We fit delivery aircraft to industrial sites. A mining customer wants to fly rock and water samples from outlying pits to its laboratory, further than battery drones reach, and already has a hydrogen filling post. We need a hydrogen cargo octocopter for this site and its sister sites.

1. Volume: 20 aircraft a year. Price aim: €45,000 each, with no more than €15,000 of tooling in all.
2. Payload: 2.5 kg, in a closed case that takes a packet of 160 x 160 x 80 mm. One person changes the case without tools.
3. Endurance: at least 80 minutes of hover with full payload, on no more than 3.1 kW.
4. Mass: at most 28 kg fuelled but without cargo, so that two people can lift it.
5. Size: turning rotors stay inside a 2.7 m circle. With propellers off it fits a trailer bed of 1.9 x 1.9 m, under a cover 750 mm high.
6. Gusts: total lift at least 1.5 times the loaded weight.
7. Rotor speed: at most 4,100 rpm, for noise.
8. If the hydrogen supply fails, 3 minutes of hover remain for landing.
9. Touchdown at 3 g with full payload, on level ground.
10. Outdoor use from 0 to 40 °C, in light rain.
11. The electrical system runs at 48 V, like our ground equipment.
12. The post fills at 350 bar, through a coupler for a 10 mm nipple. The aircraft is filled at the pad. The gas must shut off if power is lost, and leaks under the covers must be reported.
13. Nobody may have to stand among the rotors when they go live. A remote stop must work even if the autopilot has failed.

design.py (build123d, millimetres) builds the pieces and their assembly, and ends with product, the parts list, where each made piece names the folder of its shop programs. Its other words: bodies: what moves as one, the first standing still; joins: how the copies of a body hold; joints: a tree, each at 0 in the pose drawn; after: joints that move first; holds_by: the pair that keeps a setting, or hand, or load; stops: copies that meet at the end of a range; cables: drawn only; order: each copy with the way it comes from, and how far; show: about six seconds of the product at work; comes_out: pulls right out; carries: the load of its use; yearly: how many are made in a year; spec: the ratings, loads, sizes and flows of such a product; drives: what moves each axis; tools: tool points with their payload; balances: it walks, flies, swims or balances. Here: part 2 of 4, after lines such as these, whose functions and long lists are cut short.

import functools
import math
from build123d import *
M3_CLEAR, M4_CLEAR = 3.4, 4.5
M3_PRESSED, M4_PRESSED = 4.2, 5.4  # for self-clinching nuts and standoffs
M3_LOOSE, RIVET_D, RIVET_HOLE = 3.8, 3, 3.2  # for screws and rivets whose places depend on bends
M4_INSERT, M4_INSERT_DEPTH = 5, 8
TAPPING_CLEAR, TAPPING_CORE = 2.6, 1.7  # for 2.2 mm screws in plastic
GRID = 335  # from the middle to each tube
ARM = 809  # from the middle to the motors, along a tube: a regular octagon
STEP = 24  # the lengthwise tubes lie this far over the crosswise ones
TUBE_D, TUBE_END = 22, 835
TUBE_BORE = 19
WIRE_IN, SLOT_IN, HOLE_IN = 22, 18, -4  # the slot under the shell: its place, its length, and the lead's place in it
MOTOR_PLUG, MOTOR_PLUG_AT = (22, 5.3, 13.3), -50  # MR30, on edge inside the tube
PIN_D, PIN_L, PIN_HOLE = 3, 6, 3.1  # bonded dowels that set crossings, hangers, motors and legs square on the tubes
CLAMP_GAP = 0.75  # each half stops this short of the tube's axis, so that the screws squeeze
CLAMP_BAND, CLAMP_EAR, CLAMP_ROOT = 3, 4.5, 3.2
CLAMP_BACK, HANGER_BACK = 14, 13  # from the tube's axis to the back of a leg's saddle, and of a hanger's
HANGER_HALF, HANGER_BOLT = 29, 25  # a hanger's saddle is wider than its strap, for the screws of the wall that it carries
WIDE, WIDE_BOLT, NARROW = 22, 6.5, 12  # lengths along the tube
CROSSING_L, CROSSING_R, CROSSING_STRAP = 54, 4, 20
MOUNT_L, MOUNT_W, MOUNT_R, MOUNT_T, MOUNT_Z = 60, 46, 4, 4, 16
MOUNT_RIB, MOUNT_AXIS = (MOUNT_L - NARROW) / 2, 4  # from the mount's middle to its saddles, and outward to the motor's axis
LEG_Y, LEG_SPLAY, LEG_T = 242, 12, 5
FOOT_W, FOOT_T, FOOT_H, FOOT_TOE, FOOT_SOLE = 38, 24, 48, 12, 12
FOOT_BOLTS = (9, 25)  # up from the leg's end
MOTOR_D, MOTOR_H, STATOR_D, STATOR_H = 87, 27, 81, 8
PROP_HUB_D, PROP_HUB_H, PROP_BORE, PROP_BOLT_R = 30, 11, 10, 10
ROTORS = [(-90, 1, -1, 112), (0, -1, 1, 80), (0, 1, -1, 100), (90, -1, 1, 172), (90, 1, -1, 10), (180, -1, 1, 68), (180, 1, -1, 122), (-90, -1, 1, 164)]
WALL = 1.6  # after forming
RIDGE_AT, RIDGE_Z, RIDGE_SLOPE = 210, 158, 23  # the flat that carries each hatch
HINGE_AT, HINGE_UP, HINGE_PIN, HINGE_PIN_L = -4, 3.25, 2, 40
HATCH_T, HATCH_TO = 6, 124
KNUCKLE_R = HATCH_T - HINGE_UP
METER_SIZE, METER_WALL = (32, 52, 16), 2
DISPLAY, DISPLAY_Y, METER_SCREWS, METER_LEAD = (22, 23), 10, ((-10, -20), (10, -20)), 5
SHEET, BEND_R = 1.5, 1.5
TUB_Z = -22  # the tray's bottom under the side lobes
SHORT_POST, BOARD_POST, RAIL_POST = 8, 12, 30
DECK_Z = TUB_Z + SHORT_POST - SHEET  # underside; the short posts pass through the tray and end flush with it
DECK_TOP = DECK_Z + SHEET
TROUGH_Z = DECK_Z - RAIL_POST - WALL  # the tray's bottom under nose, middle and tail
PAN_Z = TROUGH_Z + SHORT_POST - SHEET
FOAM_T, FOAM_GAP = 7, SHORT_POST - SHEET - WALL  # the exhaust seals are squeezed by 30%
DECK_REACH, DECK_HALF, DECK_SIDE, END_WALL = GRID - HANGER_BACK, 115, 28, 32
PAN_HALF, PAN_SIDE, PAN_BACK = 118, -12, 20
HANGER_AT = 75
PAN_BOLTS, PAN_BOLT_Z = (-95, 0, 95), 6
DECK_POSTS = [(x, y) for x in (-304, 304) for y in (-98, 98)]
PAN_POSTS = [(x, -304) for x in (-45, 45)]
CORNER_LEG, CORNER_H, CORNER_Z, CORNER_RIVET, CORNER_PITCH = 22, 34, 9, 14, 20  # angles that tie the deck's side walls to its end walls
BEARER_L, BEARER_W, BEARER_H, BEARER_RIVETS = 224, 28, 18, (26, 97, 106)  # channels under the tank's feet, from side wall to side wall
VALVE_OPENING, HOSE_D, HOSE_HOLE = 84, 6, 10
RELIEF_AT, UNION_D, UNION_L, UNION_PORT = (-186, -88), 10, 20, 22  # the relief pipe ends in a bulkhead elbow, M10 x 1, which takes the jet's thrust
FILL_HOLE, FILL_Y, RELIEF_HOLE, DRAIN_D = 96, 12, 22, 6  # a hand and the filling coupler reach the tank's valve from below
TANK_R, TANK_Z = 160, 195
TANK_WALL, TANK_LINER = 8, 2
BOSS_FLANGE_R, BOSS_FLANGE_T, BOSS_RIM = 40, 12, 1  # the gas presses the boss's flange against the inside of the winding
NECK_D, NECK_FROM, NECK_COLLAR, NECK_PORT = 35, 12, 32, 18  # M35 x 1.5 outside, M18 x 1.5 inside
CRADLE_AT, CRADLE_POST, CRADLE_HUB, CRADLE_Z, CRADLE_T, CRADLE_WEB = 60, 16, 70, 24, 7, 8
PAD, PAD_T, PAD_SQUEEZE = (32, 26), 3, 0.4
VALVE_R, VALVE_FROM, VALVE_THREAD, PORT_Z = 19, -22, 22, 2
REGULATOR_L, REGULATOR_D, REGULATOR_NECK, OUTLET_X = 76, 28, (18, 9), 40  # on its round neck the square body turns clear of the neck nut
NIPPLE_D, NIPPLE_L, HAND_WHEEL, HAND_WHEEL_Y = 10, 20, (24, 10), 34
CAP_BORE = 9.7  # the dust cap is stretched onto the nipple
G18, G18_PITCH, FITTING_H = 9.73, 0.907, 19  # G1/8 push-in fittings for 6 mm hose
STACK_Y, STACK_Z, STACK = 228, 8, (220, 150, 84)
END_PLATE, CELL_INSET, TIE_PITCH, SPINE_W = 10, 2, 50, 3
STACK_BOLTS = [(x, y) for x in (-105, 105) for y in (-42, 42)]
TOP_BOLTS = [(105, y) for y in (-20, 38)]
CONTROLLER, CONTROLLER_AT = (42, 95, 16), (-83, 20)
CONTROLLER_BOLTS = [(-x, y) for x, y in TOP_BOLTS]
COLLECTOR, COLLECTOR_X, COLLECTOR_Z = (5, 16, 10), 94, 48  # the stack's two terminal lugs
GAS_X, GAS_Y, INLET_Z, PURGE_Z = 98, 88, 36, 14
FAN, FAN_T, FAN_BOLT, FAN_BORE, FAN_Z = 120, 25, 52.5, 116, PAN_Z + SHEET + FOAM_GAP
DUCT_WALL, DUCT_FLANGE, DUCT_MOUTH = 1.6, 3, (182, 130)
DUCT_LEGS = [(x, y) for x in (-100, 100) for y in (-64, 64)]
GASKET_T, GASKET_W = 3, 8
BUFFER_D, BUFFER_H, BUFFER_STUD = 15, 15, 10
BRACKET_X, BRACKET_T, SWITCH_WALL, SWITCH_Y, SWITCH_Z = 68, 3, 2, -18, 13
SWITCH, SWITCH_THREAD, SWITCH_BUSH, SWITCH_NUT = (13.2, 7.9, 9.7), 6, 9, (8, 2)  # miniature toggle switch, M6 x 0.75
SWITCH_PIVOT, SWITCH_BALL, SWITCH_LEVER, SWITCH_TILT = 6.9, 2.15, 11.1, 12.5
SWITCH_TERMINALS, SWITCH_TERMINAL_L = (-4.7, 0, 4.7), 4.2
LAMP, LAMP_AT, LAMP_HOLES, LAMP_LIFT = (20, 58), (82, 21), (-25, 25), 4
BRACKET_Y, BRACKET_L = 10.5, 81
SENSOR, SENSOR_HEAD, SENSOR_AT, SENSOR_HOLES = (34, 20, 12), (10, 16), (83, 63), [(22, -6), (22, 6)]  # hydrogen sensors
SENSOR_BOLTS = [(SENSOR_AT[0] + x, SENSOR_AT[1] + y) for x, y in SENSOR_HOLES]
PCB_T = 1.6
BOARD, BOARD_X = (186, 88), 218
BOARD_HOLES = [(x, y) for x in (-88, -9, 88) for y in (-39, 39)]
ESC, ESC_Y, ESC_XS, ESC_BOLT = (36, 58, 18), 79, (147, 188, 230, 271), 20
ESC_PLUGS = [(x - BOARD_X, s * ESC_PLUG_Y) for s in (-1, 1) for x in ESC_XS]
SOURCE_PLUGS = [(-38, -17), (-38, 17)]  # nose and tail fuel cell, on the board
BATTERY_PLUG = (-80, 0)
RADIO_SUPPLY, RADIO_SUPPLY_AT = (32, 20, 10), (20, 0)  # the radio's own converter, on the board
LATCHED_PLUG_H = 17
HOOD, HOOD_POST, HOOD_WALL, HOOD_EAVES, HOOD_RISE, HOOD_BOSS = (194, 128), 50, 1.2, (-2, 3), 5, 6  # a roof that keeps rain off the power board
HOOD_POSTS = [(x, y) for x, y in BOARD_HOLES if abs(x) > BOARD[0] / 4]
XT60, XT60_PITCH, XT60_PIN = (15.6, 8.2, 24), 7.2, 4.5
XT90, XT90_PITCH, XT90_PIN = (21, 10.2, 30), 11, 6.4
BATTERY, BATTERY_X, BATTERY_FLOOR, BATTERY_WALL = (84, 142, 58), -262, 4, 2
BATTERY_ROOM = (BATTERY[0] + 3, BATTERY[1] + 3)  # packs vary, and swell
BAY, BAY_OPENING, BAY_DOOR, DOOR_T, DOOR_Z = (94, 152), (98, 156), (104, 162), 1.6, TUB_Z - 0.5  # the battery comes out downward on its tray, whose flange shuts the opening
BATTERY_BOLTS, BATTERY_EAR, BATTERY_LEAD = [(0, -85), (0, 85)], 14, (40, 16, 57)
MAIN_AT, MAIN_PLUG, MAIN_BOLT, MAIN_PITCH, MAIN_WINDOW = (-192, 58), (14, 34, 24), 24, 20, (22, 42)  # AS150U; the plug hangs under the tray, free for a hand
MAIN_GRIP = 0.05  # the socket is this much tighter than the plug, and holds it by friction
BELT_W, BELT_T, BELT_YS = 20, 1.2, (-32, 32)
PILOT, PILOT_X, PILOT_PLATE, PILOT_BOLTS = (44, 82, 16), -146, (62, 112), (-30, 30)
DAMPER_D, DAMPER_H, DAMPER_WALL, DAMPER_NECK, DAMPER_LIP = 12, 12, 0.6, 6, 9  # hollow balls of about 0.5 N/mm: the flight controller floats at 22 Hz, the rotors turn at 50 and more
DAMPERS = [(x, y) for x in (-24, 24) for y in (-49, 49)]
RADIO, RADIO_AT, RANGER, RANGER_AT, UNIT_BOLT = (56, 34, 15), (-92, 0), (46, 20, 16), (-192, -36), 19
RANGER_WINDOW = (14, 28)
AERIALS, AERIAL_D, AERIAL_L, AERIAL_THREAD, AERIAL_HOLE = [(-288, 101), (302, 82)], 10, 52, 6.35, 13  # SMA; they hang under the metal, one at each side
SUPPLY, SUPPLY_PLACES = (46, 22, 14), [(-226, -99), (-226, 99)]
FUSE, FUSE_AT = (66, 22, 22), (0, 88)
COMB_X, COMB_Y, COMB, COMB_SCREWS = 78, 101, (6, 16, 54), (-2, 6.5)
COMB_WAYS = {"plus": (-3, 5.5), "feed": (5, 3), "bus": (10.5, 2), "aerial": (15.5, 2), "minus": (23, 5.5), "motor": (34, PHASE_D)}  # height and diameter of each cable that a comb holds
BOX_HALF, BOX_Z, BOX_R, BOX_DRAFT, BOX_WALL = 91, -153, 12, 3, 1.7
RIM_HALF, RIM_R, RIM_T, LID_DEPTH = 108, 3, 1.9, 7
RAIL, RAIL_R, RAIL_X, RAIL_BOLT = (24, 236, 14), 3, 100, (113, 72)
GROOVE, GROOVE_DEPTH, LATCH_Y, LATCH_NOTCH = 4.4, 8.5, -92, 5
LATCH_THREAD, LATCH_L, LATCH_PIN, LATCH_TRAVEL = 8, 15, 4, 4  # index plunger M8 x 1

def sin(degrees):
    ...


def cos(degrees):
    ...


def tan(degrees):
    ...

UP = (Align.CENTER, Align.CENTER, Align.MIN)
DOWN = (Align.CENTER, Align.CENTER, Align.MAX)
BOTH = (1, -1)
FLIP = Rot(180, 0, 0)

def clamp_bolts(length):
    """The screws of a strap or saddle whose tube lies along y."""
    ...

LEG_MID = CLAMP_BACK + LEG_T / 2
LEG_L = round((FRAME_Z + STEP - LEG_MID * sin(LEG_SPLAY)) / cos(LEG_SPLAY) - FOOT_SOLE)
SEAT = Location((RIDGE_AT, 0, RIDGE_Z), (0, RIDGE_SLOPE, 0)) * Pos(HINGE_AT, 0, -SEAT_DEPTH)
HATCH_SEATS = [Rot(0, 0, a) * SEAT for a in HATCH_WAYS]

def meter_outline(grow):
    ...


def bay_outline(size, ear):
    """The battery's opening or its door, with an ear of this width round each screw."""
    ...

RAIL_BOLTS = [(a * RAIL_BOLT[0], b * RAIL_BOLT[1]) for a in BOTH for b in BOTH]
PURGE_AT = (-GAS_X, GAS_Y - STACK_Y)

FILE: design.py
def make_meter_housing():
    length, width, height = METER_SIZE
    with BuildPart() as housing:
        with BuildSketch():
            add(meter_outline(0))
        extrude(amount=height)
        chamfer(housing.edges().group_by(Axis.Z)[-1], 0.6)
        Box(length - 2 * METER_WALL, width - 2 * METER_WALL, height - METER_WALL, align=UP, mode=Mode.SUBTRACT)
        with Locations(*METER_SCREWS):
            Box(9, 9, height - 1, align=UP)
            Cylinder(TAPPING_CORE / 2, 7, align=UP, mode=Mode.SUBTRACT)
        with Locations((0, DISPLAY_Y)):
            Box(*DISPLAY, 3 * height, mode=Mode.SUBTRACT)
    return housing.part


def make_meter_display():
    with BuildPart() as display:
        Box(DISPLAY[0] + 4, DISPLAY[1] + 4, 6, align=DOWN)
        Box(DISPLAY[0] - 0.6, DISPLAY[1] - 0.6, METER_WALL, align=UP)
    return display.part


# ---------------------------------------------------------------- Deck and pans
BEND_OUT = BEND_R + SHEET
RELIEF = 2  # each wall stops this short of the bend beside it


def wall_face(length, height, holes=(), windows=()):
    """The flat part of a wall seen from inside: x along the bend, y up from the floor's underside."""
    with BuildSketch() as face:
        with Locations((0, (height + BEND_OUT) / 2)):
            Rectangle(length - 2 * (BEND_OUT + RELIEF), height - BEND_OUT)
        fillet(face.vertices().group_by(Axis.Y)[-1], 4)
        for x, y, d in holes:
            with Locations((x, y)):
                Circle(d / 2, mode=Mode.SUBTRACT)
        for x, y, long, high in windows:
            with Locations((x, y)):
                SlotOverall(long, high, mode=Mode.SUBTRACT)
    return face.sketch


def floor_face(length, width, holes, windows):
    """The flat part of a floor, with a round relief at each corner."""
    with BuildSketch() as face:
        Rectangle(length - 2 * BEND_OUT, width - 2 * BEND_OUT)
        with Locations(*face.vertices()):
            Circle(RELIEF, mode=Mode.SUBTRACT)
        for x, y, d in holes:
            with Locations((x, y)):
                Circle(d / 2, mode=Mode.SUBTRACT)
        for x, y, long, wide, r in windows:
            with Locations((x, y)):
                RectangleRounded(long, wide, r, mode=Mode.SUBTRACT)
    return face.sketch


def folded(floor, walls):
    """A pan on z = 0. Each wall: its turn about z from +y, the distance to its outer face, and its flat part."""
    with BuildPart() as pan:
        with BuildSketch():
            add(floor)
        extrude(amount=SHEET)
        for turn, reach, face in walls:
            outside = Rot(0, 0, turn) * Pos(0, reach)
            with BuildSketch(outside * Plane.XZ.location):
                add(face)
            extrude(amount=SHEET)
            with BuildSketch(outside * Plane.YZ.location):
                with Locations((-BEND_OUT, BEND_OUT)):
                    Circle(BEND_OUT)
                    Circle(BEND_R, mode=Mode.SUBTRACT)
                    Rectangle(BEND_OUT, BEND_OUT, align=(Align.MIN, Align.MAX), mode=Mode.INTERSECT)
            extrude(amount=face.bounding_box().max.X, both=True)
    return pan.part


def hanger_holes(z):
    return [(a * HANGER_AT, z + b * HANGER_BOLT, M3_LOOSE) for a in BOTH for b in BOTH]


CRADLE_FEET = [(a * CRADLE_AT, b * CRADLE_AT) for a in BOTH for b in BOTH]
ESC_PLACES = [(x, s * ESC_Y) for s in (-1, 1) for x in ESC_XS]
ESC_BOLTS = [(x, y + s * ESC_BOLT) for x, y in ESC_PLACES for s in BOTH]
BOARD_POSTS = [(BOARD_X + x, y) for x, y in BOARD_HOLES]
BATTERY_NUTS = [(BATTERY_X + x, y) for x, y in BATTERY_BOLTS]
DAMPER_PLACES = [(PILOT_X + x, y) for x, y in DAMPERS]
UNIT_BOLTS = [(x + s * UNIT_BOLT, y) for x, y in (FUSE_AT, *SUPPLY_PLACES) for s in BOTH]
UNIT_BOLTS += [(x, y + s * pitch) for (x, y), pitch in ((RADIO_AT, UNIT_BOLT), (RANGER_AT, UNIT_BOLT), (MAIN_AT, MAIN_BOLT)) for s in BOTH]
BEARER_HOLES = [(a * CRADLE_AT, b * y) for a in BOTH for b in BOTH for y in BEARER_RIVETS]
CORNER_ZS = [CORNER_Z + s * CORNER_PITCH / 2 for s in BOTH]
COMB_BOLTS = [(a * COMB_X, b * (COMB_Y + y)) for b in BOTH for a in BOTH for y in COMB_SCREWS]


def corner_holes(reach):
    """For the rivets of the angles, in a wall that ends this far from its middle."""
    return [(s * (reach - SHEET - CORNER_RIVET), z - DECK_Z, RIVET_HOLE) for s in BOTH for z in CORNER_ZS]


def deck_faces():
    holes = [(*p, M4_CLEAR) for p in CRADLE_FEET + RAIL_BOLTS] + [(*p, M3_CLEAR) for p in ESC_BOLTS + UNIT_BOLTS] + [(*p, DAMPER_NECK) for p in DAMPER_PLACES]
    holes += [(*p, M3_PRESSED) for p in DECK_POSTS + BOARD_POSTS] + [(*p, M4_PRESSED) for p in BATTERY_NUTS] + [(*p, RIVET_HOLE) for p in BEARER_HOLES]
    holes += [(*p, TAPPING_CLEAR) for p in COMB_BOLTS] + [(*p, AERIAL_THREAD + 0.15) for p in AERIALS] + [(*RELIEF_AT, UNION_D + 0.3)]
    windows = [(0, FILL_Y, VALVE_OPENING, FILL_HOLE, 30), (*RANGER_AT, *RANGER_WINDOW, 6), (*MAIN_AT, MAIN_PLUG[0] + 1, MAIN_PLUG[1] + 1, 2), (BATTERY_X, 0, *BAY, 4)]
    windows += [(PILOT_X, 0, 56, 76, 12), (98, 0, 36, 100, 12), (0, -76, 72, 44, 12)] + [(BOARD_X + x, 0, 74, 56, 12) for x in (-46, 42)]
    end = wall_face(2 * DECK_HALF, STEP + END_WALL - DECK_Z, hanger_holes(STEP - DECK_Z) + corner_holes(DECK_HALF), [(0, 38, 110, 36)])
    side = wall_face(2 * DECK_REACH, DECK_SIDE - DECK_Z, [(x, PAN_BOLT_Z - DECK_Z, M4_PRESSED) for x in PAN_BOLTS] + corner_holes(DECK_REACH),
                     [(s * x, 22, 60, 14) for s in BOTH for x in (170, 255)])
    return floor_face(2 * DECK_REACH, 2 * DECK_HALF, holes, windows), [(0, DECK_HALF, side), (180, DECK_HALF, side), (90, DECK_REACH, end), (-90, DECK_REACH, end)]


def make_deck():
    return folded(*deck_faces())


def corner_faces():
    """An angle with its bend along x, and the outside of its corner on the x axis."""
    with BuildSketch() as floor:
        with Locations((0, -(CORNER_LEG + BEND_OUT) / 2)):
            Rectangle(CORNER_H, CORNER_LEG - BEND_OUT)
        fillet(floor.vertices().group_by(Axis.Y)[0], 4)
        with Locations(*[(s * CORNER_PITCH / 2, -CORNER_RIVET) for s in BOTH]):
            Circle(RIVET_HOLE / 2, mode=Mode.SUBTRACT)
    wall = wall_face(CORNER_H + 2 * (BEND_OUT + RELIEF), CORNER_LEG, [(s * CORNER_PITCH / 2, CORNER_RIVET, RIVET_HOLE) for s in BOTH])
    return floor.sketch, [(0, 0, wall)]


def make_corner_angle():
    return folded(*corner_faces())


def bearer_faces():
    """A channel along x; the cradle's screws pass through it."""
    with BuildSketch() as floor:
        Rectangle(BEARER_L, BEARER_W - 2 * BEND_OUT)
        for d, places in ((M4_CLEAR, [CRADLE_AT]), (RIVET_HOLE, BEARER_RIVETS)):
            with Locations(*[(s * x, 0) for s in BOTH for x in places]):
                Circle(d / 2, mode=Mode.SUBTRACT)
    wall = wall_face(BEARER_L + 2 * (BEND_OUT + RELIEF), BEARER_H)
    return floor.sketch, [(0, BEARER_W / 2, wall), (180, BEARER_W / 2, wall)]


def make_tank_bearer():
    return folded(*bearer_faces())


PAN_L, PAN_Y = DECK_REACH - DECK_HALF, (DECK_REACH + DECK_HALF) / 2


def pan_faces():
    """The pan of the nose, about its own middle."""
    holes = [(x, y + PAN_Y - STACK_Y, M4_CLEAR) for x, y in DUCT_LEGS] + [(x, y + PAN_Y, M3_PRESSED) for x, y in PAN_POSTS]
    holes += [(0, PAN_Y - STACK_Y, FAN_BORE + 2), (PURGE_AT[0], PURGE_AT[1] + PAN_Y, HOSE_HOLE)]
    windows = [(s * 87, PAN_Y - STACK_Y, 34, 90, 12) for s in BOTH] + [(0, 74, 140, 28, 12)]
    front = wall_face(2 * PAN_HALF, END_WALL - PAN_Z, hanger_holes(-PAN_Z), [(0, 36, 110, 32)])
    back = wall_face(2 * PAN_HALF, PAN_BACK - PAN_Z, [(x, PAN_BOLT_Z - PAN_Z, M4_CLEAR) for x in PAN_BOLTS], [(s * 48, 30, 70, 30) for s in BOTH])
    side = wall_face(PAN_L, PAN_SIDE - PAN_Z)
    return floor_face(2 * PAN_HALF, PAN_L, holes, windows), [(90, PAN_HALF, side), (-90, PAN_HALF, side), (0, PAN_L / 2, back), (180, PAN_L / 2, front)]


def make_stack_pan():
    return folded(*pan_faces())


# ---------------------------------------------------------------- Tank and gas
BOSS_R = 22
WINDING_R = TANK_R - TANK_WALL  # inside
BOSS_ROOT = -math.sqrt(WINDING_R**2 - BOSS_R**2)


def tank_skin(outer, inner):
    with BuildPart() as skin:
        Sphere(outer)
        Sphere(inner, mode=Mode.SUBTRACT)
        Cylinder(BOSS_R, 2 * TANK_R, align=DOWN, mode=Mode.SUBTRACT)
    return skin.part


def boss_flange(cover=0):
    """Lies inside the winding and tapers to its rim; with a cover, it takes in the liner over it."""
    out = BOSS_FLANGE_R + cover
    rim = -math.sqrt(WINDING_R**2 - out**2)
    with BuildPart() as flange:
        with BuildSketch(Plane.XZ):
            with BuildLine():
                seat = RadiusArc((BOSS_R, BOSS_ROOT), (out, rim), -WINDING_R)
                Polyline(seat @ 1, (out, rim + BOSS_RIM + cover), (BOSS_R, BOSS_ROOT + BOSS_FLANGE_T + cover), seat @ 0)
            make_face()
        revolve(axis=Axis.Z)
    return flange.part


def make_tank_winding():
    with BuildPart() as winding:
        add(tank_skin(TANK_R, WINDING_R))
        add(make_tank_pole(), mode=Mode.SUBTRACT)
    return winding.part


def make_tank_liner():
    with BuildPart() as liner:
        add(tank_skin(WINDING_R, WINDING_R - TANK_LINER))
        add(boss_flange(TANK_LINER))
        add(boss_flange(), mode=Mode.SUBTRACT)
    return liner.part


def make_tank_pole():
    """The blind stub on which the tank turned while it was wound."""
    with BuildPart() as stub:
        with Locations((0, 0, TANK_R - 5)):
            Cylinder(9, 1.5, align=UP)
            Cylinder(5, 5.5, align=UP)
    return stub.part


def make_tank_boss():
    low, collar, top = NECK_FROM - TANK_Z, NECK_COLLAR - TANK_Z, BOSS_ROOT + BOSS_FLANGE_T + TANK_LINER
    with BuildPart() as boss:
        with BuildSketch(Plane.XZ):
            Polygon((NECK_PORT / 2, low), (NECK_D / 2 - 1, low), (NECK_D / 2, low + 1), (NECK_D / 2, collar), (BOSS_R, collar), (BOSS_R, top), (NECK_PORT / 2, top), align=None)
        revolve(axis=Axis.Z)
        add(boss_flange())
    return boss.part


def make_neck_nut():
    with BuildPart() as nut:  # KM7
        with BuildSketch():
            Circle(26)
            Circle(NECK_D / 2, mode=Mode.SUBTRACT)
            with PolarLocations(26, 4):
                Rectangle(4, 5, mode=Mode.SUBTRACT)
        extrude(amount=8)
    return nut.part


PAD_SEAT_R = TANK_R + PAD_T - PAD_SQUEEZE
PAD_TILT = math.degrees(math.asin(math.hypot(CRADLE_AT, CRADLE_AT) / PAD_SEAT_R))
PAD_SEATS = [Pos(0, 0, TANK_Z) * Rot(0, 0, a) * Rot(0, -PAD_TILT, 0) * Pos(0, 0, -PAD_SEAT_R) for a in (45, 135, 225, 315)]


def make_cradle():
    """Four posts with sloping pads under the tank, and a hub to which the neck is drawn down."""
    out, seat = math.hypot(CRADLE_AT, CRADLE_AT), TANK_Z - PAD_SEAT_R * cos(PAD_TILT)
    with BuildPart() as arm:
        with BuildSketch(Plane.XZ):
            Polygon((CRADLE_HUB / 2 - 4, CRADLE_Z), (out - 25, CRADLE_Z - 6), (out, CRADLE_Z - 22), (out, seat - 4), (out - 20, seat - 16), (CRADLE_HUB / 2 - 4, CRADLE_Z + CRADLE_T), align=None)
        extrude(amount=CRADLE_WEB / 2, both=True)
        with Locations((out, 0, DECK_TOP)):
            Cylinder(CRADLE_POST / 2, seat - 7 - DECK_TOP, align=UP)
            Cylinder(M4_INSERT / 2, M4_INSERT_DEPTH + 2, align=UP, mode=Mode.SUBTRACT)
        with BuildSketch(Rot(0, 0, -45) * PAD_SEATS[0]):
            RectangleRounded(*PAD, 4)
        extrude(amount=-11)
    with BuildPart() as cradle:
        with Locations((0, 0, CRADLE_Z)):
            Cylinder(CRADLE_HUB / 2, CRADLE_T, align=UP)
        with PolarLocations(0, 4, 45):
            add(arm.part)
        Hole(NECK_D / 2 + 0.3)
    return cradle.part


def make_tank_pad():
    with BuildPart() as pad:
        with BuildSketch():
            RectangleRounded(*PAD, 4)
        extrude(amount=PAD_T)
    return pad.part


REGULATOR_STEM = 12  # M12 x 1, as long as it is thick


def make_tank_valve():
    """Shut-off solenoid and pressure sensor at -x, thermal relief at -y, fill nipple and hand wheel below, outlet at +x."""
    with BuildPart() as valve:
        with BuildSketch(Plane.XY.offset(VALVE_FROM)):
            RectangleRounded(2 * VALVE_R, 2 * VALVE_R, 8)
        extrude(amount=NECK_FROM - VALVE_FROM)
        with Locations((0, 0, NECK_FROM)):
            Cylinder(NECK_PORT / 2, VALVE_THREAD, align=UP)
        with Locations((0, 0, VALVE_FROM)):
            Cylinder(8, 8, align=DOWN)
            Cylinder(NIPPLE_D / 2, NIPPLE_L, align=DOWN)
        with Locations((0, 0, VALVE_FROM)):
            Box(16, HAND_WHEEL_Y + 8, 16, align=(Align.CENTER, Align.MIN, Align.MIN))  # the hand valve, which shuts the tank whatever the solenoid does
        with Locations((0, HAND_WHEEL_Y, VALVE_FROM - NIPPLE_L)):
            Cylinder(3, NIPPLE_L, align=UP)
            Cylinder(HAND_WHEEL[0] / 2, HAND_WHEEL[1], align=UP)
            with PolarLocations(HAND_WHEEL[0] / 2 + 1.5, 8):
                Cylinder(3, HAND_WHEEL[1], align=UP, mode=Mode.SUBTRACT)
        with Locations(Location((0, 0, PORT_Z - 2), (0, -90, 0))):
            Cylinder(11, VALVE_R + 26, align=UP)
        with Locations(Location((0, 0, PORT_Z), (90, 0, 0))):
            Cylinder(6, VALVE_R + 12, align=UP)
        with Locations(Location((VALVE_R, 0, PORT_Z), (0, 90, 0))):
            Cylinder(REGULATOR_STEM / 2, REGULATOR_STEM + 1, align=DOWN, mode=Mode.SUBTRACT)
        with Locations((0, 0, PORT_Z - 2)):
            Cylinder(2, 40, align=UP, mode=Mode.SUBTRACT)  # the gas way
        with Locations(Location((0, 0, PORT_Z), (0, 90, 0))):
            Cylinder(1.5, VALVE_R, align=UP, mode=Mode.SUBTRACT)
    return valve.part


def make_fill_cap():
    with BuildPart() as cap:
        with Locations((0, 0, -2)):
            Cylinder(NIPPLE_D / 2 + 2, 13, align=UP)
        fillet(cap.edges().sort_by(Axis.Z)[0], 1.5)
        Cylinder(CAP_BORE / 2, NIPPLE_L, align=UP, mode=Mode.SUBTRACT)
    return cap.part


def make_relief_union():
    """A bulkhead elbow that seats on the deck: the pipe's compression nut at +x, the mouth downward."""
    port = PORT_Z - DECK_TOP
    with BuildPart() as union:
        Box(14, 14, port + 6, align=UP)
        Cylinder(UNION_D / 2, UNION_L, align=DOWN)
        with BuildSketch(Plane.YZ.offset(UNION_PORT)):
            with Locations((0, port)):
                RegularPolygon(7, 6, major_radius=False)
        extrude(amount=-11)
        with Locations(Location((0, 0, port), (0, 90, 0))):
            Cylinder(5, UNION_PORT, align=UP)
            Cylinder(2, UNION_PORT, align=UP, mode=Mode.SUBTRACT)
        with Locations((0, 0, port + 2)):
            Cylinder(2.5, 2 * UNION_L + port, align=DOWN, mode=Mode.SUBTRACT)
    return union.part


def make_regulator():
    """Along z from its inlet's shoulder, with two G1/8 outlets at +y and -y."""
    outlet = OUTLET_X - VALVE_R
    with BuildPart() as regulator:
        Cylinder(REGULATOR_NECK[0] / 2, REGULATOR_L, align=UP)
        with BuildSketch(Plane.XY.offset(REGULATOR_NECK[1])):
            RectangleRounded(REGULATOR_D, REGULATOR_D, 4)
        extrude(amount=2 * (outlet - REGULATOR_NECK[1]))
        with Locations((0, 0, outlet)):
            Cylinder(REGULATOR_D / 2 - 1, REGULATOR_L - outlet - 8, align=UP)
        Cylinder(REGULATOR_STEM / 2, REGULATOR_STEM, align=DOWN)
        for side in BOTH:
            with Locations(Location((0, side * REGULATOR_D / 2, outlet), (side * 90, 0, 0))):
                Cylinder(G18 / 2, 8, align=UP, mode=Mode.SUBTRACT)
        with Locations((0, 0, outlet)):
            Cylinder(2.25, REGULATOR_D, rotation=(90, 0, 0), mode=Mode.SUBTRACT)  # the gas way
            Cylinder(1.5, 40, align=DOWN, mode=Mode.SUBTRACT)
    return regulator.part


def make_hose_fitting():
    with BuildPart() as fitting:
        Cylinder(5.9, FITTING_H, align=UP)
        with BuildSketch():
            RegularPolygon(6.5, 6, major_radius=False)
        extrude(amount=5)
        Cylinder(G18 / 2, 6, align=DOWN)
        Hole(2.25)
        with Locations((0, 0, FITTING_H)):
            Cylinder(3.1, 17, align=DOWN, mode=Mode.SUBTRACT)
    return fitting.part


# ---------------------------------------------------------------- Fuel cells; +y of a module faces the tank
def make_stack_cells():
    length, width, height = STACK
    with BuildPart() as cells:
        with BuildSketch(Plane.XY.offset(CELL_INSET)):
            Rectangle(length - 2 * END_PLATE, width - 4)
            with GridLocations(6, 65, 30, 2):
                Rectangle(2, 61, mode=Mode.SUBTRACT)  # the cathodes' air channels
        extrude(amount=height - CELL_INSET - 4)
        with Locations(*[(s * COLLECTOR_X, 2 - (width + COLLECTOR[1]) / 2, COLLECTOR_Z) for s in BOTH]):
            Box(*COLLECTOR)
    return cells.part


def make_stack_frame():
    """Two ribbed end plates, their tie rods, and the inlet and purge solenoids."""
    length, width, height = STACK
    with BuildPart() as frame:
        for side in BOTH:
            with Locations((side * (length - END_PLATE) / 2, 0)):
                Box(END_PLATE, width, height, align=UP)
            with BuildSketch(Plane.YZ.offset(side * length / 2)):
                with Locations((0, height / 2)):
                    with GridLocations(23, 25, 6, 3):
                        RectangleRounded(20, 22, 3)
            extrude(amount=-side * 2, mode=Mode.SUBTRACT)
        with BuildSketch(Plane.YZ):
            with Locations(*[(k * TIE_PITCH, height - 2) for k in (-1, 0, 1)]):
                Circle(1.5)
        extrude(amount=length / 2 - 3, both=True)
        with Locations((0, 0, height - 3)):
            Box(SPINE_W, width - 4, 2, align=UP)  # the spine that spaces the tie rods
        with Locations((GAS_X, GAS_Y - 1, INLET_Z), (-GAS_X, GAS_Y - 1, PURGE_Z + 14)):
            Box(24, 24, 24)
        with Locations(Location((GAS_X, GAS_Y, INLET_Z), (0, -90, 0)), Pos(-GAS_X, GAS_Y, PURGE_Z + 24) * FLIP):
            Cylinder(5.5, 24, align=UP)  # push-in ports for 6 mm hose
        with Locations(*STACK_BOLTS):
            Cylinder(2, 10, align=UP, mode=Mode.SUBTRACT)  # M4
        with Locations(*[(x, y, height) for x, y in TOP_BOLTS + CONTROLLER_BOLTS + SENSOR_BOLTS]):
            Cylinder(1.5, 8, align=DOWN, mode=Mode.SUBTRACT)  # M3
    return frame.part


def make_stack_controller():
    with BuildPart() as case:
        with BuildSketch():
            RectangleRounded(*CONTROLLER[:2], 3)
        extrude(amount=CONTROLLER[2])
        with Locations((0, 0, CONTROLLER[2])):
            with GridLocations(5, 0, 7, 1):
                Box(2.5, CONTROLLER[1] - 20, 3, align=DOWN, mode=Mode.SUBTRACT)  # cooling ribs
        with Locations((-6, CONTROLLER[1] / 2, CONTROLLER[2] / 2)):
            Box(XT60[0], 12, XT60[1])  # power socket
        with Locations(*[(x - CONTROLLER_AT[0], y - CONTROLLER_AT[1]) for x, y in CONTROLLER_BOLTS]):  # two ears on the end plate
            Box(END_PLATE, 9, BRACKET_T, align=UP)
            Cylinder(M3_CLEAR / 2, BRACKET_T, align=UP, mode=Mode.SUBTRACT)
            with Locations((0, 0, BRACKET_T)):
                Cylinder(3.5, CONTROLLER[2], align=UP, mode=Mode.SUBTRACT)
    return case.part


FAN_BOLTS = [(a * FAN_BOLT, b * FAN_BOLT) for a in BOTH for b in BOTH]
DUCT_FOOT = PAN_Z + SHEET + BUFFER_H - STACK_Z


def make_duct():
    """Carries the stack on four legs, and funnels its air into the fan."""
    low = FAN_Z + FAN_T - STACK_Z
    with BuildPart() as duct:
        with BuildSketch():
            RectangleRounded(*STACK[:2], 6)
        extrude(amount=-DUCT_FLANGE)
        for less, floor, mode in ((0, 0, Mode.ADD), (DUCT_WALL, 2, Mode.SUBTRACT)):
            with BuildSketch(Plane.XY.offset(low + floor)):
                RectangleRounded(FAN + 8 - 2 * less, FAN + 8 - 2 * less, 10 - less)
            with BuildSketch():
                RectangleRounded(DUCT_MOUTH[0] + 6 * (DUCT_WALL - less), DUCT_MOUTH[1] + 2 * (DUCT_WALL - less), 10 - less)
            loft(mode=mode)
        Hole(FAN_BORE / 2)
        with Locations(*[(x, y, low) for x, y in FAN_BOLTS]):
            Cylinder(5.5, M4_INSERT_DEPTH + 3, align=UP)
            Cylinder(M4_INSERT / 2, M4_INSERT_DEPTH + 1, align=UP, mode=Mode.SUBTRACT)
        with Locations(*[(x, y, DUCT_FOOT) for x, y in DUCT_LEGS]):
            Cylinder(BUFFER_D / 2, -DUCT_FOOT, align=UP)
            Cylinder(M4_INSERT / 2, BUFFER_STUD + 2, align=UP, mode=Mode.SUBTRACT)
        with Locations(*STACK_BOLTS):
            Hole(M4_CLEAR / 2)
    return duct.part


def make_duct_gasket():
    with BuildPart() as gasket:
        with BuildSketch():
            RectangleRounded(DUCT_MOUTH[0] + 2 * GASKET_W, DUCT_MOUTH[1] + 2 * GASKET_W, 12)
            RectangleRounded(*DUCT_MOUTH, 10 - DUCT_WALL, mode=Mode.SUBTRACT)
        extrude(amount=GASKET_T)
    return gasket.part


def make_exhaust_seal():
    """One over a pan and one under it: the fan's spent air goes out through the tray, and none of it back to the stack."""
    with BuildPart() as seal:
        Cylinder(FAN_BORE / 2 + GASKET_W, FOAM_T, align=UP)
        Hole(FAN_BORE / 2)
    return seal.part


def make_fan_frame():
    with BuildPart() as frame:
        with BuildSketch():
            RectangleRounded(FAN, FAN, 6)
            Circle(FAN_BORE / 2, mode=Mode.SUBTRACT)
            with Locations(*FAN_BOLTS):
                Circle(M4_CLEAR / 2, mode=Mode.SUBTRACT)
        extrude(amount=FAN_T)
        with BuildSketch():
            Circle(24)
            with PolarLocations(0, 2, 0, 180):
                Rectangle(FAN - 1, 4)
        extrude(amount=3)
    return frame.part


def make_fan_rotor():
    with BuildPart() as blade:
        for r, chord, lean in ((23, 22, 50), (FAN_BORE / 2 - 5, 36, 28)):
            with BuildSketch(Plane.YZ.offset(r)):
                with Locations((0, 14)):
                    Rectangle(chord, 1.4, rotation=lean)
        loft()
    with BuildPart() as rotor:
        with Locations((0, 0, 3)):
            Cylinder(26, FAN_T - 3.5, align=UP)
        with PolarLocations(0, 7):
            add(blade.part)
    return rotor.part


def make_stack_buffer():
    with BuildPart() as buffer:
        Cylinder(BUFFER_D / 2, BUFFER_H, align=UP)
        Cylinder(2, BUFFER_H + BUFFER_STUD, align=UP)
        Cylinder(2, 5.5, align=UP, mode=Mode.SUBTRACT)  # M4
    return buffer.part


def make_lamp_bracket():
    """On the nose stack, under the hatch's edge: it carries the lamp board and the arming switch."""
    with BuildPart() as bracket:
        with BuildSketch():
            with Locations(((BRACKET_X + STACK[0] / 2) / 2, BRACKET_Y)):
                RectangleRounded(STACK[0] / 2 - BRACKET_X, BRACKET_L, 2)
            with Locations(*TOP_BOLTS):
                Circle(M3_CLEAR / 2, mode=Mode.SUBTRACT)
        extrude(amount=BRACKET_T)
        with BuildSketch(Plane.YZ.offset(BRACKET_X)):
            with Locations((SWITCH_Y, SWITCH_Z / 2 + 4.5)):
                RectangleRounded(20, SWITCH_Z + 7, 1)
            with Locations((SWITCH_Y, SWITCH_Z)):
                Circle(SWITCH_THREAD / 2 + 0.15, mode=Mode.SUBTRACT)
                Rectangle(SWITCH_THREAD + 0.3, SWITCH_Z, align=(Align.CENTER, Align.MIN), mode=Mode.SUBTRACT)  # the switch drops in with its nut on
        extrude(amount=SWITCH_WALL)
        with Locations((BRACKET_X + 5, SWITCH_Y)):
            Box(8, SWITCH[0], SWITCH_Z - SWITCH[1] / 2 - 0.3, align=UP)  # braces the wall, and keeps the switch from turning
        with Locations(*[(LAMP_AT[0], LAMP_AT[1] + y) for y in LAMP_HOLES]):
            Cylinder(3, BRACKET_T + LAMP_LIFT, align=UP)
            Hole(TAPPING_CORE / 2)
    return bracket.part


def make_lamp_board():
    with BuildPart() as board:
        with BuildSketch():
            RectangleRounded(*LAMP, 2)
            with Locations(*[(0, y) for y in LAMP_HOLES]):
                Circle(TAPPING_CLEAR / 2, mode=Mode.SUBTRACT)
        extrude(amount=PCB_T)
    return board.part


def make_arming_switch():
    """Its case seats behind the wall, on z = 0; the lever swings along x."""
    with BuildPart() as switch:
        Box(*SWITCH, align=DOWN)
        with Locations(*[(x, 0) for x in SWITCH_TERMINALS]):
            Box(0.8, 2, SWITCH[2] + SWITCH_TERMINAL_L, align=DOWN)
        Cylinder(SWITCH_THREAD / 2, SWITCH_BUSH, align=UP)
        with Locations((0, 0, SWITCH_PIVOT - SWITCH_BALL - 0.25)):
            Cylinder(SWITCH_BALL + 0.05, SWITCH_BUSH, align=UP, mode=Mode.SUBTRACT)
    return switch.part


def make_arming_lever():
    with BuildPart() as lever:
        Sphere(SWITCH_BALL)
        Cone(1, 1.45, SWITCH_LEVER, align=UP)
        with Locations((0, 0, SWITCH_LEVER)):
            Sphere(1.5)
    return lever.part


def make_leak_sensor():
    """Its head points to -x, its ear to +x."""
    with BuildPart() as sensor:
        with BuildSketch():
            RectangleRounded(*SENSOR[:2], 2)
        extrude(amount=SENSOR[2])
        with BuildSketch():
            with Locations((SENSOR[0] / 2, 0)):
                RectangleRounded(2 * END_PLATE, SENSOR[1], 2)
            with Locations(*SENSOR_HOLES):
                Circle(M3_CLEAR / 2, mode=Mode.SUBTRACT)
        extrude(amount=BRACKET_T)
        with Locations(Location((-SENSOR[0] / 2, 0, SENSOR[2] / 2), (0, -90, 0))):
            Cylinder(SENSOR_HEAD[0] / 2, SENSOR_HEAD[1], align=UP)
    return sensor.part


# ---------------------------------------------------------------- Electrics
def make_power_board():
    with BuildPart() as board:
        with BuildSketch():
            RectangleRounded(*BOARD, 3)
            with Locations(*BOARD_HOLES):
                Circle(1.6, mode=Mode.SUBTRACT)
            with Locations(*ESC_PLUGS, *SOURCE_PLUGS):
                with GridLocations(XT60_PITCH, 0, 2, 1):
                    Circle(XT60_PIN / 2, mode=Mode.SUBTRACT)
            with Locations(BATTERY_PLUG):
                with GridLocations(0, XT90_PITCH, 1, 2):
                    Circle(XT90_PIN / 2, mode=Mode.SUBTRACT)
        extrude(amount=PCB_T)
    return board.part


def make_board_hood():
    """A gable roof with drip edges, which stands on four posts at z = 0; it is open all round for air and leads."""
    (length, width), (drip, eaves) = HOOD, HOOD_EAVES
    with BuildPart() as hood:
        for less, mode in ((0, Mode.ADD), (HOOD_WALL, Mode.SUBTRACT)):
            half = width / 2 - less
            with BuildSketch(Plane.YZ):
                Polygon((half, drip), (half, eaves - less), (0, eaves + HOOD_RISE - less), (-half, eaves - less), (-half, drip), align=None)
            extrude(amount=length / 2, both=True, mode=mode)
        with Locations(*HOOD_POSTS):
            Cylinder(4.5, HOOD_BOSS, align=UP)
            Hole(M3_CLEAR / 2)
    return hood.part


def make_hood_post():
    with BuildPart() as post:
        with BuildSketch():
            RegularPolygon(2.75, 6, major_radius=False)
        extrude(amount=HOOD_POST)
        Cylinder(1.5, 6, align=DOWN)
        with Locations((0, 0, HOOD_POST)):
            Cylinder(1.5, 8, align=DOWN, mode=Mode.SUBTRACT)  # M3
    return post.part


def power_plug(size):
    """A keyed socket with its plug in it; the minus side is bevelled."""
    with BuildPart() as plug:
        with BuildSketch() as section:
            Rectangle(*size[:2])
            chamfer(section.vertices().group_by(Axis.X)[0], size[1] / 3)
        extrude(amount=size[2])
        with Locations((0, 0, size[2] / 2)):
            with GridLocations(0, size[1], 1, 2):
                Box(size[0] / 2, 1.2, size[2] / 4, align=UP, mode=Mode.SUBTRACT)  # grips
    return plug.part


def make_xt60_plug():
    return power_plug(XT60)


def make_xt90_plug():
    return power_plug(XT90)


SIGNAL_PLUG_H = 10

def make_signal_plug():
    with BuildPart() as plug:  # JST XH, two poles at 2.5 mm
        Box(5.75, 7.4, 7, align=UP)
        Box(4.2, 5.8, SIGNAL_PLUG_H, align=UP)
    return plug.part


def latched_plug(poles):
    with BuildPart() as plug:  # Molex Micro-Fit, 3 mm pitch
        Box(4.4, 3 * poles + 3.6, 9.9, align=UP)
        Box(4.4, 3 * poles + 0.8, LATCHED_PLUG_H, align=UP)
        with Locations((3.2, 0, 6)):
            Box(2, 3, LATCHED_PLUG_H - 6, align=UP)  # the latch
    return plug.part


def make_feed_plug():
    return latched_plug(2)


def make_arming_plug():
    return latched_plug(3)


def make_stop_plug():
    return latched_plug(6)


def make_radio_supply():
    with BuildPart() as supply:
        Box(*RADIO_SUPPLY, align=UP)
    return supply.part


MAIN_SPIGOT = (MAIN_PLUG[0] - 4, MAIN_PLUG[1] - 4, 12)


def keyed(size):
    with BuildSketch() as section:
        Rectangle(*size[:2])
        chamfer(section.vertices().group_by(Axis.Y)[0], 3)
        fillet(section.vertices().group_by(Axis.Y)[-1], 2)
    return section.sketch


def make_main_socket():
    """Its flange lies on the deck at z = 0, and its mouth points down through the tray."""
    with BuildPart() as socket:
        add(cased((MAIN_PLUG[0] + 4, 2 * MAIN_BOLT + 10, 8), [(0, s * MAIN_BOLT) for s in BOTH]))
        with BuildSketch():
            add(keyed(MAIN_PLUG))
        extrude(amount=-MAIN_SPIGOT[2])
        with BuildSketch():
            add(keyed([v - MAIN_GRIP for v in MAIN_SPIGOT]))
        extrude(amount=-MAIN_SPIGOT[2], mode=Mode.SUBTRACT)
    return socket.part


def make_battery_plug():
    with BuildPart() as plug:
        for size, amount in ((MAIN_PLUG, -MAIN_PLUG[2]), (MAIN_SPIGOT, MAIN_SPIGOT[2] - 0.5)):
            with BuildSketch():
                add(keyed(size))
            extrude(amount=amount)
        with Locations((0, 0, -6)):
            with GridLocations(MAIN_PLUG[0], 0, 2, 1):
                Box(2, MAIN_PLUG[1] / 2, MAIN_PLUG[2] / 2, align=DOWN, mode=Mode.SUBTRACT)  # grips
    return plug.part


def cased(size, bolts):
    """A unit in a case, with M3 holes in its base."""
    with BuildPart() as case:
        with BuildSketch():
            RectangleRounded(*size[:2], 3)
        extrude(amount=size[2])
        chamfer(case.edges().group_by(Axis.Z)[-1], 1)
        with Locations(*bolts):
            Cylinder(1.5, 6, align=UP, mode=Mode.SUBTRACT)
    return case.part


def make_speed_controller():
    with BuildPart() as esc:
        add(cased(ESC, [(0, s * ESC_BOLT) for s in BOTH]))
        with Locations((0, 4, ESC[2])):
            with GridLocations(4, 0, 5, 1):
                Box(2, 18, 5, align=DOWN, mode=Mode.SUBTRACT)  # cooling ribs
    return esc.part


def make_battery():
    with BuildPart() as battery:
        Box(*BATTERY, align=UP)
        fillet(battery.edges().filter_by(Axis.Y), 4)
    return battery.part


def make_battery_tray():
    """The door lies under z = 0; two ears reach up to the deck, and a thumb screw holds each."""
    outside = [v + 2 * BATTERY_WALL for v in BATTERY_ROOM]
    with BuildPart() as tray:
        with BuildSketch():
            RectangleRounded(*outside, 2)
        extrude(amount=BATTERY_FLOOR + 10)
        chamfer(tray.edges().group_by(Axis.Z)[-1], 1)  # leads it into the deck
        with BuildSketch():
            RectangleRounded(BATTERY_EAR, 2 * BATTERY_BOLTS[1][1] + BATTERY_EAR, 5)
        extrude(amount=DECK_Z - DOOR_Z)
        with Locations((0, 0, BATTERY_FLOOR)):
            Box(*BATTERY_ROOM, 20, align=UP, mode=Mode.SUBTRACT)
        with Locations(*[(0, y) for y in BELT_YS]):
            Box(2 * BATTERY[0], BELT_W + 2, BELT_T + 0.4, align=UP, mode=Mode.SUBTRACT)  # the straps pass under the floor
            with GridLocations(BATTERY[0] + 6, 0, 2, 1):
                Box(6, BELT_W + 2, 20, align=UP, mode=Mode.SUBTRACT)
        with BuildSketch():
            with GridLocations(0, 116, 1, 2):
                RectangleRounded(78, 22, 5)
            RectangleRounded(78, 34, 5)
        extrude(amount=BATTERY_FLOOR, mode=Mode.SUBTRACT)
        with BuildSketch():
            add(bay_outline(BAY_DOOR, BATTERY_EAR + 10))
        extrude(amount=-DOOR_T)
        with BuildSketch():
            with Locations((0, BATTERY_LEAD[2])):
                SlotOverall(*BATTERY_LEAD[:2])  # the battery's leads and plug pass here
        extrude(amount=-DOOR_T, mode=Mode.SUBTRACT)
        with Locations(*BATTERY_BOLTS):
            Hole(M4_CLEAR / 2)
    return tray.part


def make_battery_strap():
    low, high = BELT_T + 0.4, BATTERY_FLOOR + BATTERY[2]
    with BuildPart() as belt:
        with BuildSketch(Plane.XZ) as loop:
            with Locations((0, (low + high) / 2)):
                Rectangle(BATTERY[0], high - low)
            fillet(loop.vertices().group_by(Axis.Y)[-1], 4)
            inside = loop.sketch_local
            offset(amount=BELT_T)
            add(inside, mode=Mode.SUBTRACT)
        extrude(amount=BELT_W / 2, both=True)
    return belt.part


def make_battery_fuse():
    with BuildPart() as holder:
        add(cased(FUSE, [(s * UNIT_BOLT, 0) for s in BOTH]))
        with Locations((0, 0, FUSE[2] - 6)):
            with GridLocations(0, FUSE[1], 1, 2):
                Box(12, 2, 6, align=UP, mode=Mode.SUBTRACT)  # the catches of its cover
    return holder.part


def make_cable_comb():
    """Stands on the deck by a side wall (+y); each cable is pushed in from -y, through a mouth narrower than itself."""
    thick, wide, high = COMB
    with BuildPart() as comb:
        with BuildSketch(Plane.YZ) as side:
            with Locations((2, high / 2)):
                Rectangle(wide, high)
            fillet(side.vertices().group_by(Axis.Y)[-1], 2)
            for z, d in COMB_WAYS.values():
                with Locations((0, z - DECK_TOP)):
                    Circle(d / 2 + 0.1, mode=Mode.SUBTRACT)
                    Rectangle(wide, 0.8 * d, align=(Align.MAX, Align.CENTER), mode=Mode.SUBTRACT)
        extrude(amount=thick / 2, both=True)
        with Locations(*[(0, y) for y in COMB_SCREWS]):
            Cylinder(TAPPING_CORE / 2, 6.5, align=UP, mode=Mode.SUBTRACT)
    return comb.part


def make_pilot_plate():
    with BuildPart() as plate:
        with BuildSketch():
            RectangleRounded(*PILOT_PLATE, 7)
            RectangleRounded(30, 40, 8, mode=Mode.SUBTRACT)
            with Locations(*DAMPERS):
                Circle(DAMPER_NECK / 2, mode=Mode.SUBTRACT)
            with Locations(*[(0, y) for y in PILOT_BOLTS]):
                Circle(M3_CLEAR / 2, mode=Mode.SUBTRACT)
        extrude(amount=SHEET)
    return plate.part


def make_pilot_damper():
    """A hollow ball with a groove at each end, which buttons into the deck and into the plate."""
    with BuildPart() as damper:
        for low, high, d in ((-SHEET - 1, -SHEET, DAMPER_LIP), (-SHEET, 0, DAMPER_NECK), (0, 1.5, DAMPER_LIP)):
            with Locations((0, 0, low), (0, 0, DAMPER_H - high)):
                Cylinder(d / 2, high - low, align=UP)
        with Locations((0, 0, DAMPER_H / 2)):
            Sphere(DAMPER_D / 2)
            Sphere(DAMPER_D / 2 - DAMPER_WALL, mode=Mode.SUBTRACT)
        Hole(DAMPER_NECK / 4)
    return damper.part


def make_flight_controller():
    with BuildPart() as pilot:
        add(cased(PILOT, [(0, y) for y in PILOT_BOLTS]))
        with BuildSketch(Plane.XY.offset(PILOT[2])):
            RectangleRounded(30, 30, 3)  # the three inertial units
        extrude(amount=12)
    return pilot.part


RADIO_SOCKETS = [(-20, 10), (20, -10)]


def make_radio():
    with BuildPart() as radio:
        add(cased(RADIO, [(s * UNIT_BOLT, 0) for s in BOTH]))
        with Locations(*[(x, y, RADIO[2]) for x, y in RADIO_SOCKETS]):
            Cylinder(3, 4, align=UP)  # for the two antennas' leads
    return radio.part


def make_radio_antenna():
    """Seats under the deck at z = 0."""
    with BuildPart() as aerial:
        Cylinder(AERIAL_D / 2, AERIAL_L, align=DOWN)
        fillet(aerial.edges().sort_by(Axis.Z)[0], 3)
        Cylinder(AERIAL_THREAD / 2, 8, align=UP)
    return aerial.part


def make_avionics_supply():
    return cased(SUPPLY, [(s * UNIT_BOLT, 0) for s in BOTH])


def make_rangefinder():
    with BuildPart() as ranger:
        add(cased(RANGER, [(s * UNIT_BOLT, 0) for s in BOTH]))
        with GridLocations(13, 0, 2, 1):
            Cylinder(5.5, DECK_TOP - TUB_Z - 0.5, align=DOWN)  # lenses
    return ranger.part


# ---------------------------------------------------------------- Cargo
RIM_Z = TROUGH_Z - RAIL[2] / 2 - GROOVE / 2 + RIM_T  # top of the box's rim, as it lies in the rails
BOX_H = RIM_Z - BOX_Z


def rim_outline():
    with BuildSketch() as outline:
        RectangleRounded(2 * RIM_HALF, 2 * RIM_HALF, RIM_R)
        with Locations(*[(a * RIM_HALF, b * LATCH_Y) for a in BOTH for b in BOTH]):
            RectangleRounded(9, LATCH_NOTCH, 2.2, mode=Mode.SUBTRACT)
    return outline.sketch


def well(mouth, depth, inset, edge):
    """A drafted well under z = 0, mouth its half width there; with an inset, the room inside it."""
    with BuildPart() as part:
        for z in (inset - depth, 2):
            half = mouth - inset + z * tan(BOX_DRAFT)
            with BuildSketch(Plane.XY.offset(z)):
                RectangleRounded(2 * half, 2 * half, half - BOX_HALF + BOX_R)
        loft(ruled=True)
        fillet(part.edges().group_by(Axis.Z)[0], edge - inset)
    return part.part


BOX_WELL = (BOX_HALF + BOX_H * tan(BOX_DRAFT), BOX_H)
LID_WELL = (BOX_WELL[0] - BOX_WALL - 0.6, LID_DEPTH)
BOX_EDGE, LID_EDGE = 6, 4


def formed_tub(size, wall, edge):
    with BuildPart() as tub:
        with BuildSketch():
            add(rim_outline())
        extrude(amount=-RIM_T)
        add(well(*size, 0, edge))
        split(bisect_by=Plane.XY, keep=Keep.BOTTOM)
        add(well(*size, wall, edge), mode=Mode.SUBTRACT)
    return tub.part


def make_cargo_box():
    return formed_tub(BOX_WELL, BOX_WALL, BOX_EDGE)


def make_cargo_lid():
    return formed_tub(LID_WELL, RIM_T, LID_EDGE)


RAIL_HOLES = [(RAIL_BOLT[0] - RAIL_X, s * RAIL_BOLT[1]) for s in BOTH]


def rail_groove():
    with BuildSketch() as groove:
        with Locations((RIM_HALF + GROOVE / 2 - 0.5 - RAIL[1] / 2, 0)):
            SlotOverall(RAIL[1], GROOVE)
    return groove.sketch


def make_cargo_rail():
    """The +x rail, about the middle of its inner face; turned over it is the other one. Its groove ends in the stop."""
    width, length, height = RAIL
    with BuildPart() as rail:
        with BuildSketch(Plane.YZ):
            RectangleRounded(length, height, RAIL_R)
        extrude(amount=width)
        with BuildSketch(Plane.YZ):
            add(rail_groove())
        extrude(amount=GROOVE_DEPTH, mode=Mode.SUBTRACT)
        with Locations(*RAIL_HOLES):
            Hole(M4_CLEAR / 2)
        with Locations(Plane.YZ * Pos(LATCH_Y, 0)):
            Hole(LATCH_THREAD / 2)  # M8 x 1
    return rail.part


def make_latch_body():
    with BuildPart() as body:
        Cylinder(LATCH_THREAD / 2, LATCH_L, align=DOWN)
        with BuildSketch():
            RegularPolygon(5, 6, major_radius=False)
        extrude(amount=5)
        Hole(LATCH_PIN / 2 + 0.03)
    return body.part


def make_latch_plunger():
    with BuildPart() as plunger:
        with BuildSketch(Plane.XZ):
            Polygon((0, -LATCH_L - LATCH_TRAVEL), (LATCH_PIN / 2, -LATCH_L - LATCH_TRAVEL), (LATCH_PIN / 2, 5.05), (5.5, 5.05), (5.5, 11), (9, 15), (9, 19), (5, 22), (0, 22), align=None)
        revolve(axis=Axis.Z)
    return plunger.part


# ---------------------------------------------------------------- Standard parts
def screw(d, length, head_d, head_h, key, domed):
    with BuildPart() as part:
        Cylinder(head_d / 2, head_h, align=UP)
        chamfer(part.edges().sort_by(Axis.Z)[-1], head_h * (0.7 if domed else 0.1))
        Cylinder(d / 2, length, align=DOWN)
        with BuildSketch(Plane.XY.offset(head_h)):
            RegularPolygon(key / 2, 6, major_radius=False)
        extrude(amount=-head_h * 0.55, mode=Mode.SUBTRACT)
    return part.part


def cap_screw(d, length):  # ISO 4762
    return screw(d, length, *{3: (5.5, 3, 2.5), 4: (7, 4, 3)}[d], False)


def button_screw(d, length):  # ISO 7380
    return screw(d, length, *{3: (5.7, 1.65, 2), 4: (7.6, 2.2, 2.5)}[d], True)


def tapping_screw():  # 2.2 x 6.5
    return screw(2.2, 6.5, 4.2, 1.8, 1.3, True)


def nut(d, flats, hexagon, height):
    with BuildPart() as part:
        with BuildSketch():
            RegularPolygon(flats / 2, 6, major_radius=False)
        extrude(amount=hexagon)
        Cylinder(flats * 0.47, height, align=UP)
        Hole(d / 2)
    return part.part


def sleeve(d, bore, low, high):
    with BuildPart() as part:
        with BuildSketch(Plane.XY.offset(low)):
            Circle(d / 2)
            if bore:
                Circle(bore / 2, mode=Mode.SUBTRACT)
        extrude(amount=high - low)
    return part.part


def clinch_nut():  # M4
    with BuildPart() as part:
        Cylinder(3.95, 2, align=UP)
        Cylinder(M4_PRESSED / 2, 0.9, align=DOWN)
        Hole(2)
    return part.part


def rivet():  # as set, through two sheets
    with BuildPart() as part:
        Cylinder(RIVET_D / 2, 2 * SHEET, align=DOWN)
        with Locations(Location(), Pos(0, 0, -2 * SHEET) * FLIP):
            Cone(2.6, 1, 1.8, align=UP)
    return part.part


def thumb_screw():  # DIN 464 M4 x 16
    with BuildPart() as part:
        with Locations((0, 0, 6)):
            Cylinder(8, 3.5, align=UP)
        chamfer(part.edges().filter_by(GeomType.CIRCLE), 0.4)
        Cylinder(4, 6, align=UP)
        Cylinder(2, 16, align=DOWN)
    return part.part


# ---------------------------------------------------------------- Where the copies stand
OUTWARD = Rot(0, 90, 0)
UNDER = Rot(0, 0, 90) * FLIP  # a strap under a tube that runs along x
CROSSINGS = [Pos(a * GRID, b * GRID) for a in BOTH for b in BOTH]
MOUNTS = [Rot(0, 0, way) * Pos(ARM - MOUNT_AXIS, side * GRID, STEP if way % 180 else 0) for way, side, _, _ in ROTORS]
STATORS = [at * Pos(MOUNT_AXIS, 0, MOUNT_Z) for at in MOUNTS]
BELLS = [at * Rot(0, 0, angle - way) for at, (way, _, _, angle) in zip(STATORS, ROTORS)]
PROPS = [at * Pos(0, 0, MOTOR_H) for at in BELLS]
LEGS = [Rot(0, 0, a) * Pos(GRID, s * LEG_Y, STEP) * Rot(0, -LEG_SPLAY, 0) for a in (0, 180) for s in BOTH]
FEET = [at * Pos(-LEG_MID, 0, -LEG_L) for at in LEGS]
HANGERS = [Rot(0, 0, a) * Pos(GRID, s * HANGER_AT, 0 if a % 180 else STEP) * OUTWARD for a in (0, 180, -90, 90) for s in BOTH]
ENDS = [Rot(0, 0, 0), Rot(0, 0, 180)]  # nose and tail
STACKS = [end * Pos(0, -STACK_Y, STACK_Z) for end in ENDS]
STACK_TOPS = [at * Pos(0, 0, STACK[2]) for at in STACKS]
FANS = [end * Pos(0, -STACK_Y, FAN_Z) for end in ENDS]
BOARD_AT = Pos(BOARD_X, 0, DECK_Z + BOARD_POST)
BOARD_TOP = BOARD_AT * Pos(0, 0, PCB_T)
LAMP_TOP = STACK_TOPS[0] * Pos(*LAMP_AT, BRACKET_T + LAMP_LIFT + PCB_T)
LAMP_PLUG = (0, 15)
SWITCH_AT = STACK_TOPS[0] * Pos(BRACKET_X + SWITCH_WALL, SWITCH_Y, SWITCH_Z) * Rot(0, -90, 0) * Rot(0, 0, 90)
LEVER_AT = SWITCH_AT * Pos(0, 0, SWITCH_PIVOT)
PILOT_AT = Pos(PILOT_X, 0, DECK_TOP + DAMPER_H)
TANK_AT = Pos(0, 0, TANK_Z)
RAIL_Z = TROUGH_Z - RAIL[2] / 2
RAILS = [Pos(RAIL_X, 0, RAIL_Z), Pos(-RAIL_X, 0, RAIL_Z) * Rot(0, 180, 0)]
LATCH_AT = RAILS[1] * Pos(RAIL[0], LATCH_Y) * OUTWARD


def hatch_swing():
    """How far a hatch opens, past upright, until its wide end leans on the tank."""
    centre = (SEAT.inverse() * TANK_AT).position - (0, 0, HINGE_UP)
    edge = math.hypot(HATCH_TO, KNUCKLE_R)
    short = math.acos((centre.length**2 + edge**2 - TANK_R**2) / (2 * centre.length * edge))
    return math.floor(10 * (math.degrees(math.atan2(centre.Z, centre.X) - short - math.atan2(KNUCKLE_R, HATCH_TO)) % 360)) / 10


HATCH_OPEN = hatch_swing()
HINGES = [seat * Pos(0, 0, HINGE_UP) for seat in HATCH_SEATS]
HATCHES = [hinge * Rot(0, -angle, 0) * Pos(0, 0, -HINGE_UP) for hinge, angle in zip(HINGES, (HATCH_OPEN, 0, 0))]


def spread(places, points, z=0.0, turn=Location()):
    return [at * Pos(x, y, z) * turn for at in places for x, y in points]


def strap_screws(straps, length):
    return spread(straps, clamp_bolts(length), CLAMP_GAP + CLAMP_EAR)


HERE = [Location()]
UPPER_STRAPS = [at * Pos(0, 0, STEP) for at in CROSSINGS]
LOWER_STRAPS = spread(CROSSINGS, [(s * CROSSING_STRAP, 0) for s in BOTH], turn=UNDER)
MOUNT_STRAPS = spread(MOUNTS, [(s * MOUNT_RIB, 0) for s in BOTH], turn=UNDER)
LEG_CLAMPS = [at * OUTWARD for at in LEGS]
FOOT_SCREWS = [at * Pos(LEG_T / 2 + 4, 0, up) * OUTWARD for at in FEET for up in FOOT_BOLTS]
PAN_SCREWS = [end * Pos(x, -DECK_HALF - SHEET, PAN_BOLT_Z) * Rot(90, 0, 0) for end in ENDS for x in PAN_BOLTS]
SAG = 2  # the motor leads lie this far under a tube's axis
QUARTER = Rot(0, 0, 90)
BEARERS = [Pos(s * CRADLE_AT, 0, DECK_Z) * QUARTER * FLIP for s in BOTH]
CORNERS = [Plane((a * (DECK_REACH - SHEET), b * (DECK_HALF - SHEET), CORNER_Z), (0, 0, -a * b), (0, -b, 0)).location for a in BOTH for b in BOTH]
CORNER_RIVETS = [at * way for at in CORNERS for s in BOTH for way in (Pos(s * CORNER_PITCH / 2, -CORNER_RIVET, -SHEET) * FLIP, Pos(s * CORNER_PITCH / 2, SHEET, CORNER_RIVET) * Rot(-90, 0, 0))]
HOOD_AT = BOARD_TOP * Pos(0, 0, HOOD_POST)
DOOR_AT = Pos(BATTERY_X, 0, DOOR_Z)
SENSORS = spread(STACK_TOPS, [SENSOR_AT]) + [Rot(0, 0, 180) * Location((RIDGE_AT, 0, RIDGE_Z), (0, RIDGE_SLOPE, 0)) * Pos(SENSOR[0] / 4, 0, -WALL) * FLIP]
UNDER_POSTS = spread(HERE, DECK_POSTS, TUB_Z, FLIP) + spread(ENDS, PAN_POSTS, TROUGH_Z, FLIP)
PROP_BOLTS = [(PROP_BOLT_R * cos(a), PROP_BOLT_R * sin(a)) for a in (45, 135, 225, 315)]

PLACES = {
    "Crosswise tube": [end * Pos(0, -GRID) for end in ENDS],
    "Lengthwise tube": [Pos(s * GRID, 0, STEP) * Rot(0, 0, s * 90) for s in BOTH],
    "Tube grommet": spread(MOUNTS, [(WIRE_IN - ARM + MOUNT_AXIS, 0)]),
    "Motor grommet": MOUNTS,
    "Motor plug": spread(MOUNTS, [(MOTOR_PLUG_AT, 0)], -SAG),  # each hangs on its two cables
    "Tube plug": [at * Pos(TUBE_END - ARM + MOUNT_AXIS, 0) * OUTWARD for at in MOUNTS],
    "Crossing saddle": CROSSINGS,
    "Dowel": [at * Pos(0, 0, (STEP - PIN_L) / 2) for at in CROSSINGS] + [at * Pos(-MOUNT_RIB, 0, TUBE_BORE / 2) for at in MOUNTS] + [at * Pos(0, 0, -CLAMP_BACK) for at in LEG_CLAMPS]
    + [at * Pos(0, 0, -HANGER_BACK) for at in HANGERS],
    "Wide strap": UPPER_STRAPS + LEG_CLAMPS,
    "Narrow strap": LOWER_STRAPS + HANGERS,
    "Crossing screw, thread lock": strap_screws(UPPER_STRAPS, WIDE) + strap_screws(LOWER_STRAPS, NARROW),
    "Leg saddle": LEG_CLAMPS,
    "Leg": [at * Pos(-CLAMP_BACK - LEG_T, 0) * Plane.YZ.location for at in LEGS],
    "Foot": FEET,
    "Leg screw": strap_screws(LEG_CLAMPS, WIDE),
    "Leg nut": spread(LEG_CLAMPS, clamp_bolts(WIDE), -CLAMP_BACK - LEG_T, FLIP),
    "Foot screw": FOOT_SCREWS,
    "Foot nut": [at * Pos(0, 0, -FOOT_T) * FLIP for at in FOOT_SCREWS],
    "Motor mount": MOUNTS,
    "Mount strap": MOUNT_STRAPS,
    "Mount screw, thread lock": strap_screws(MOUNT_STRAPS, NARROW),
    "Motor base": STATORS,
    "Motor stator core": STATORS,
    "Motor windings": STATORS,
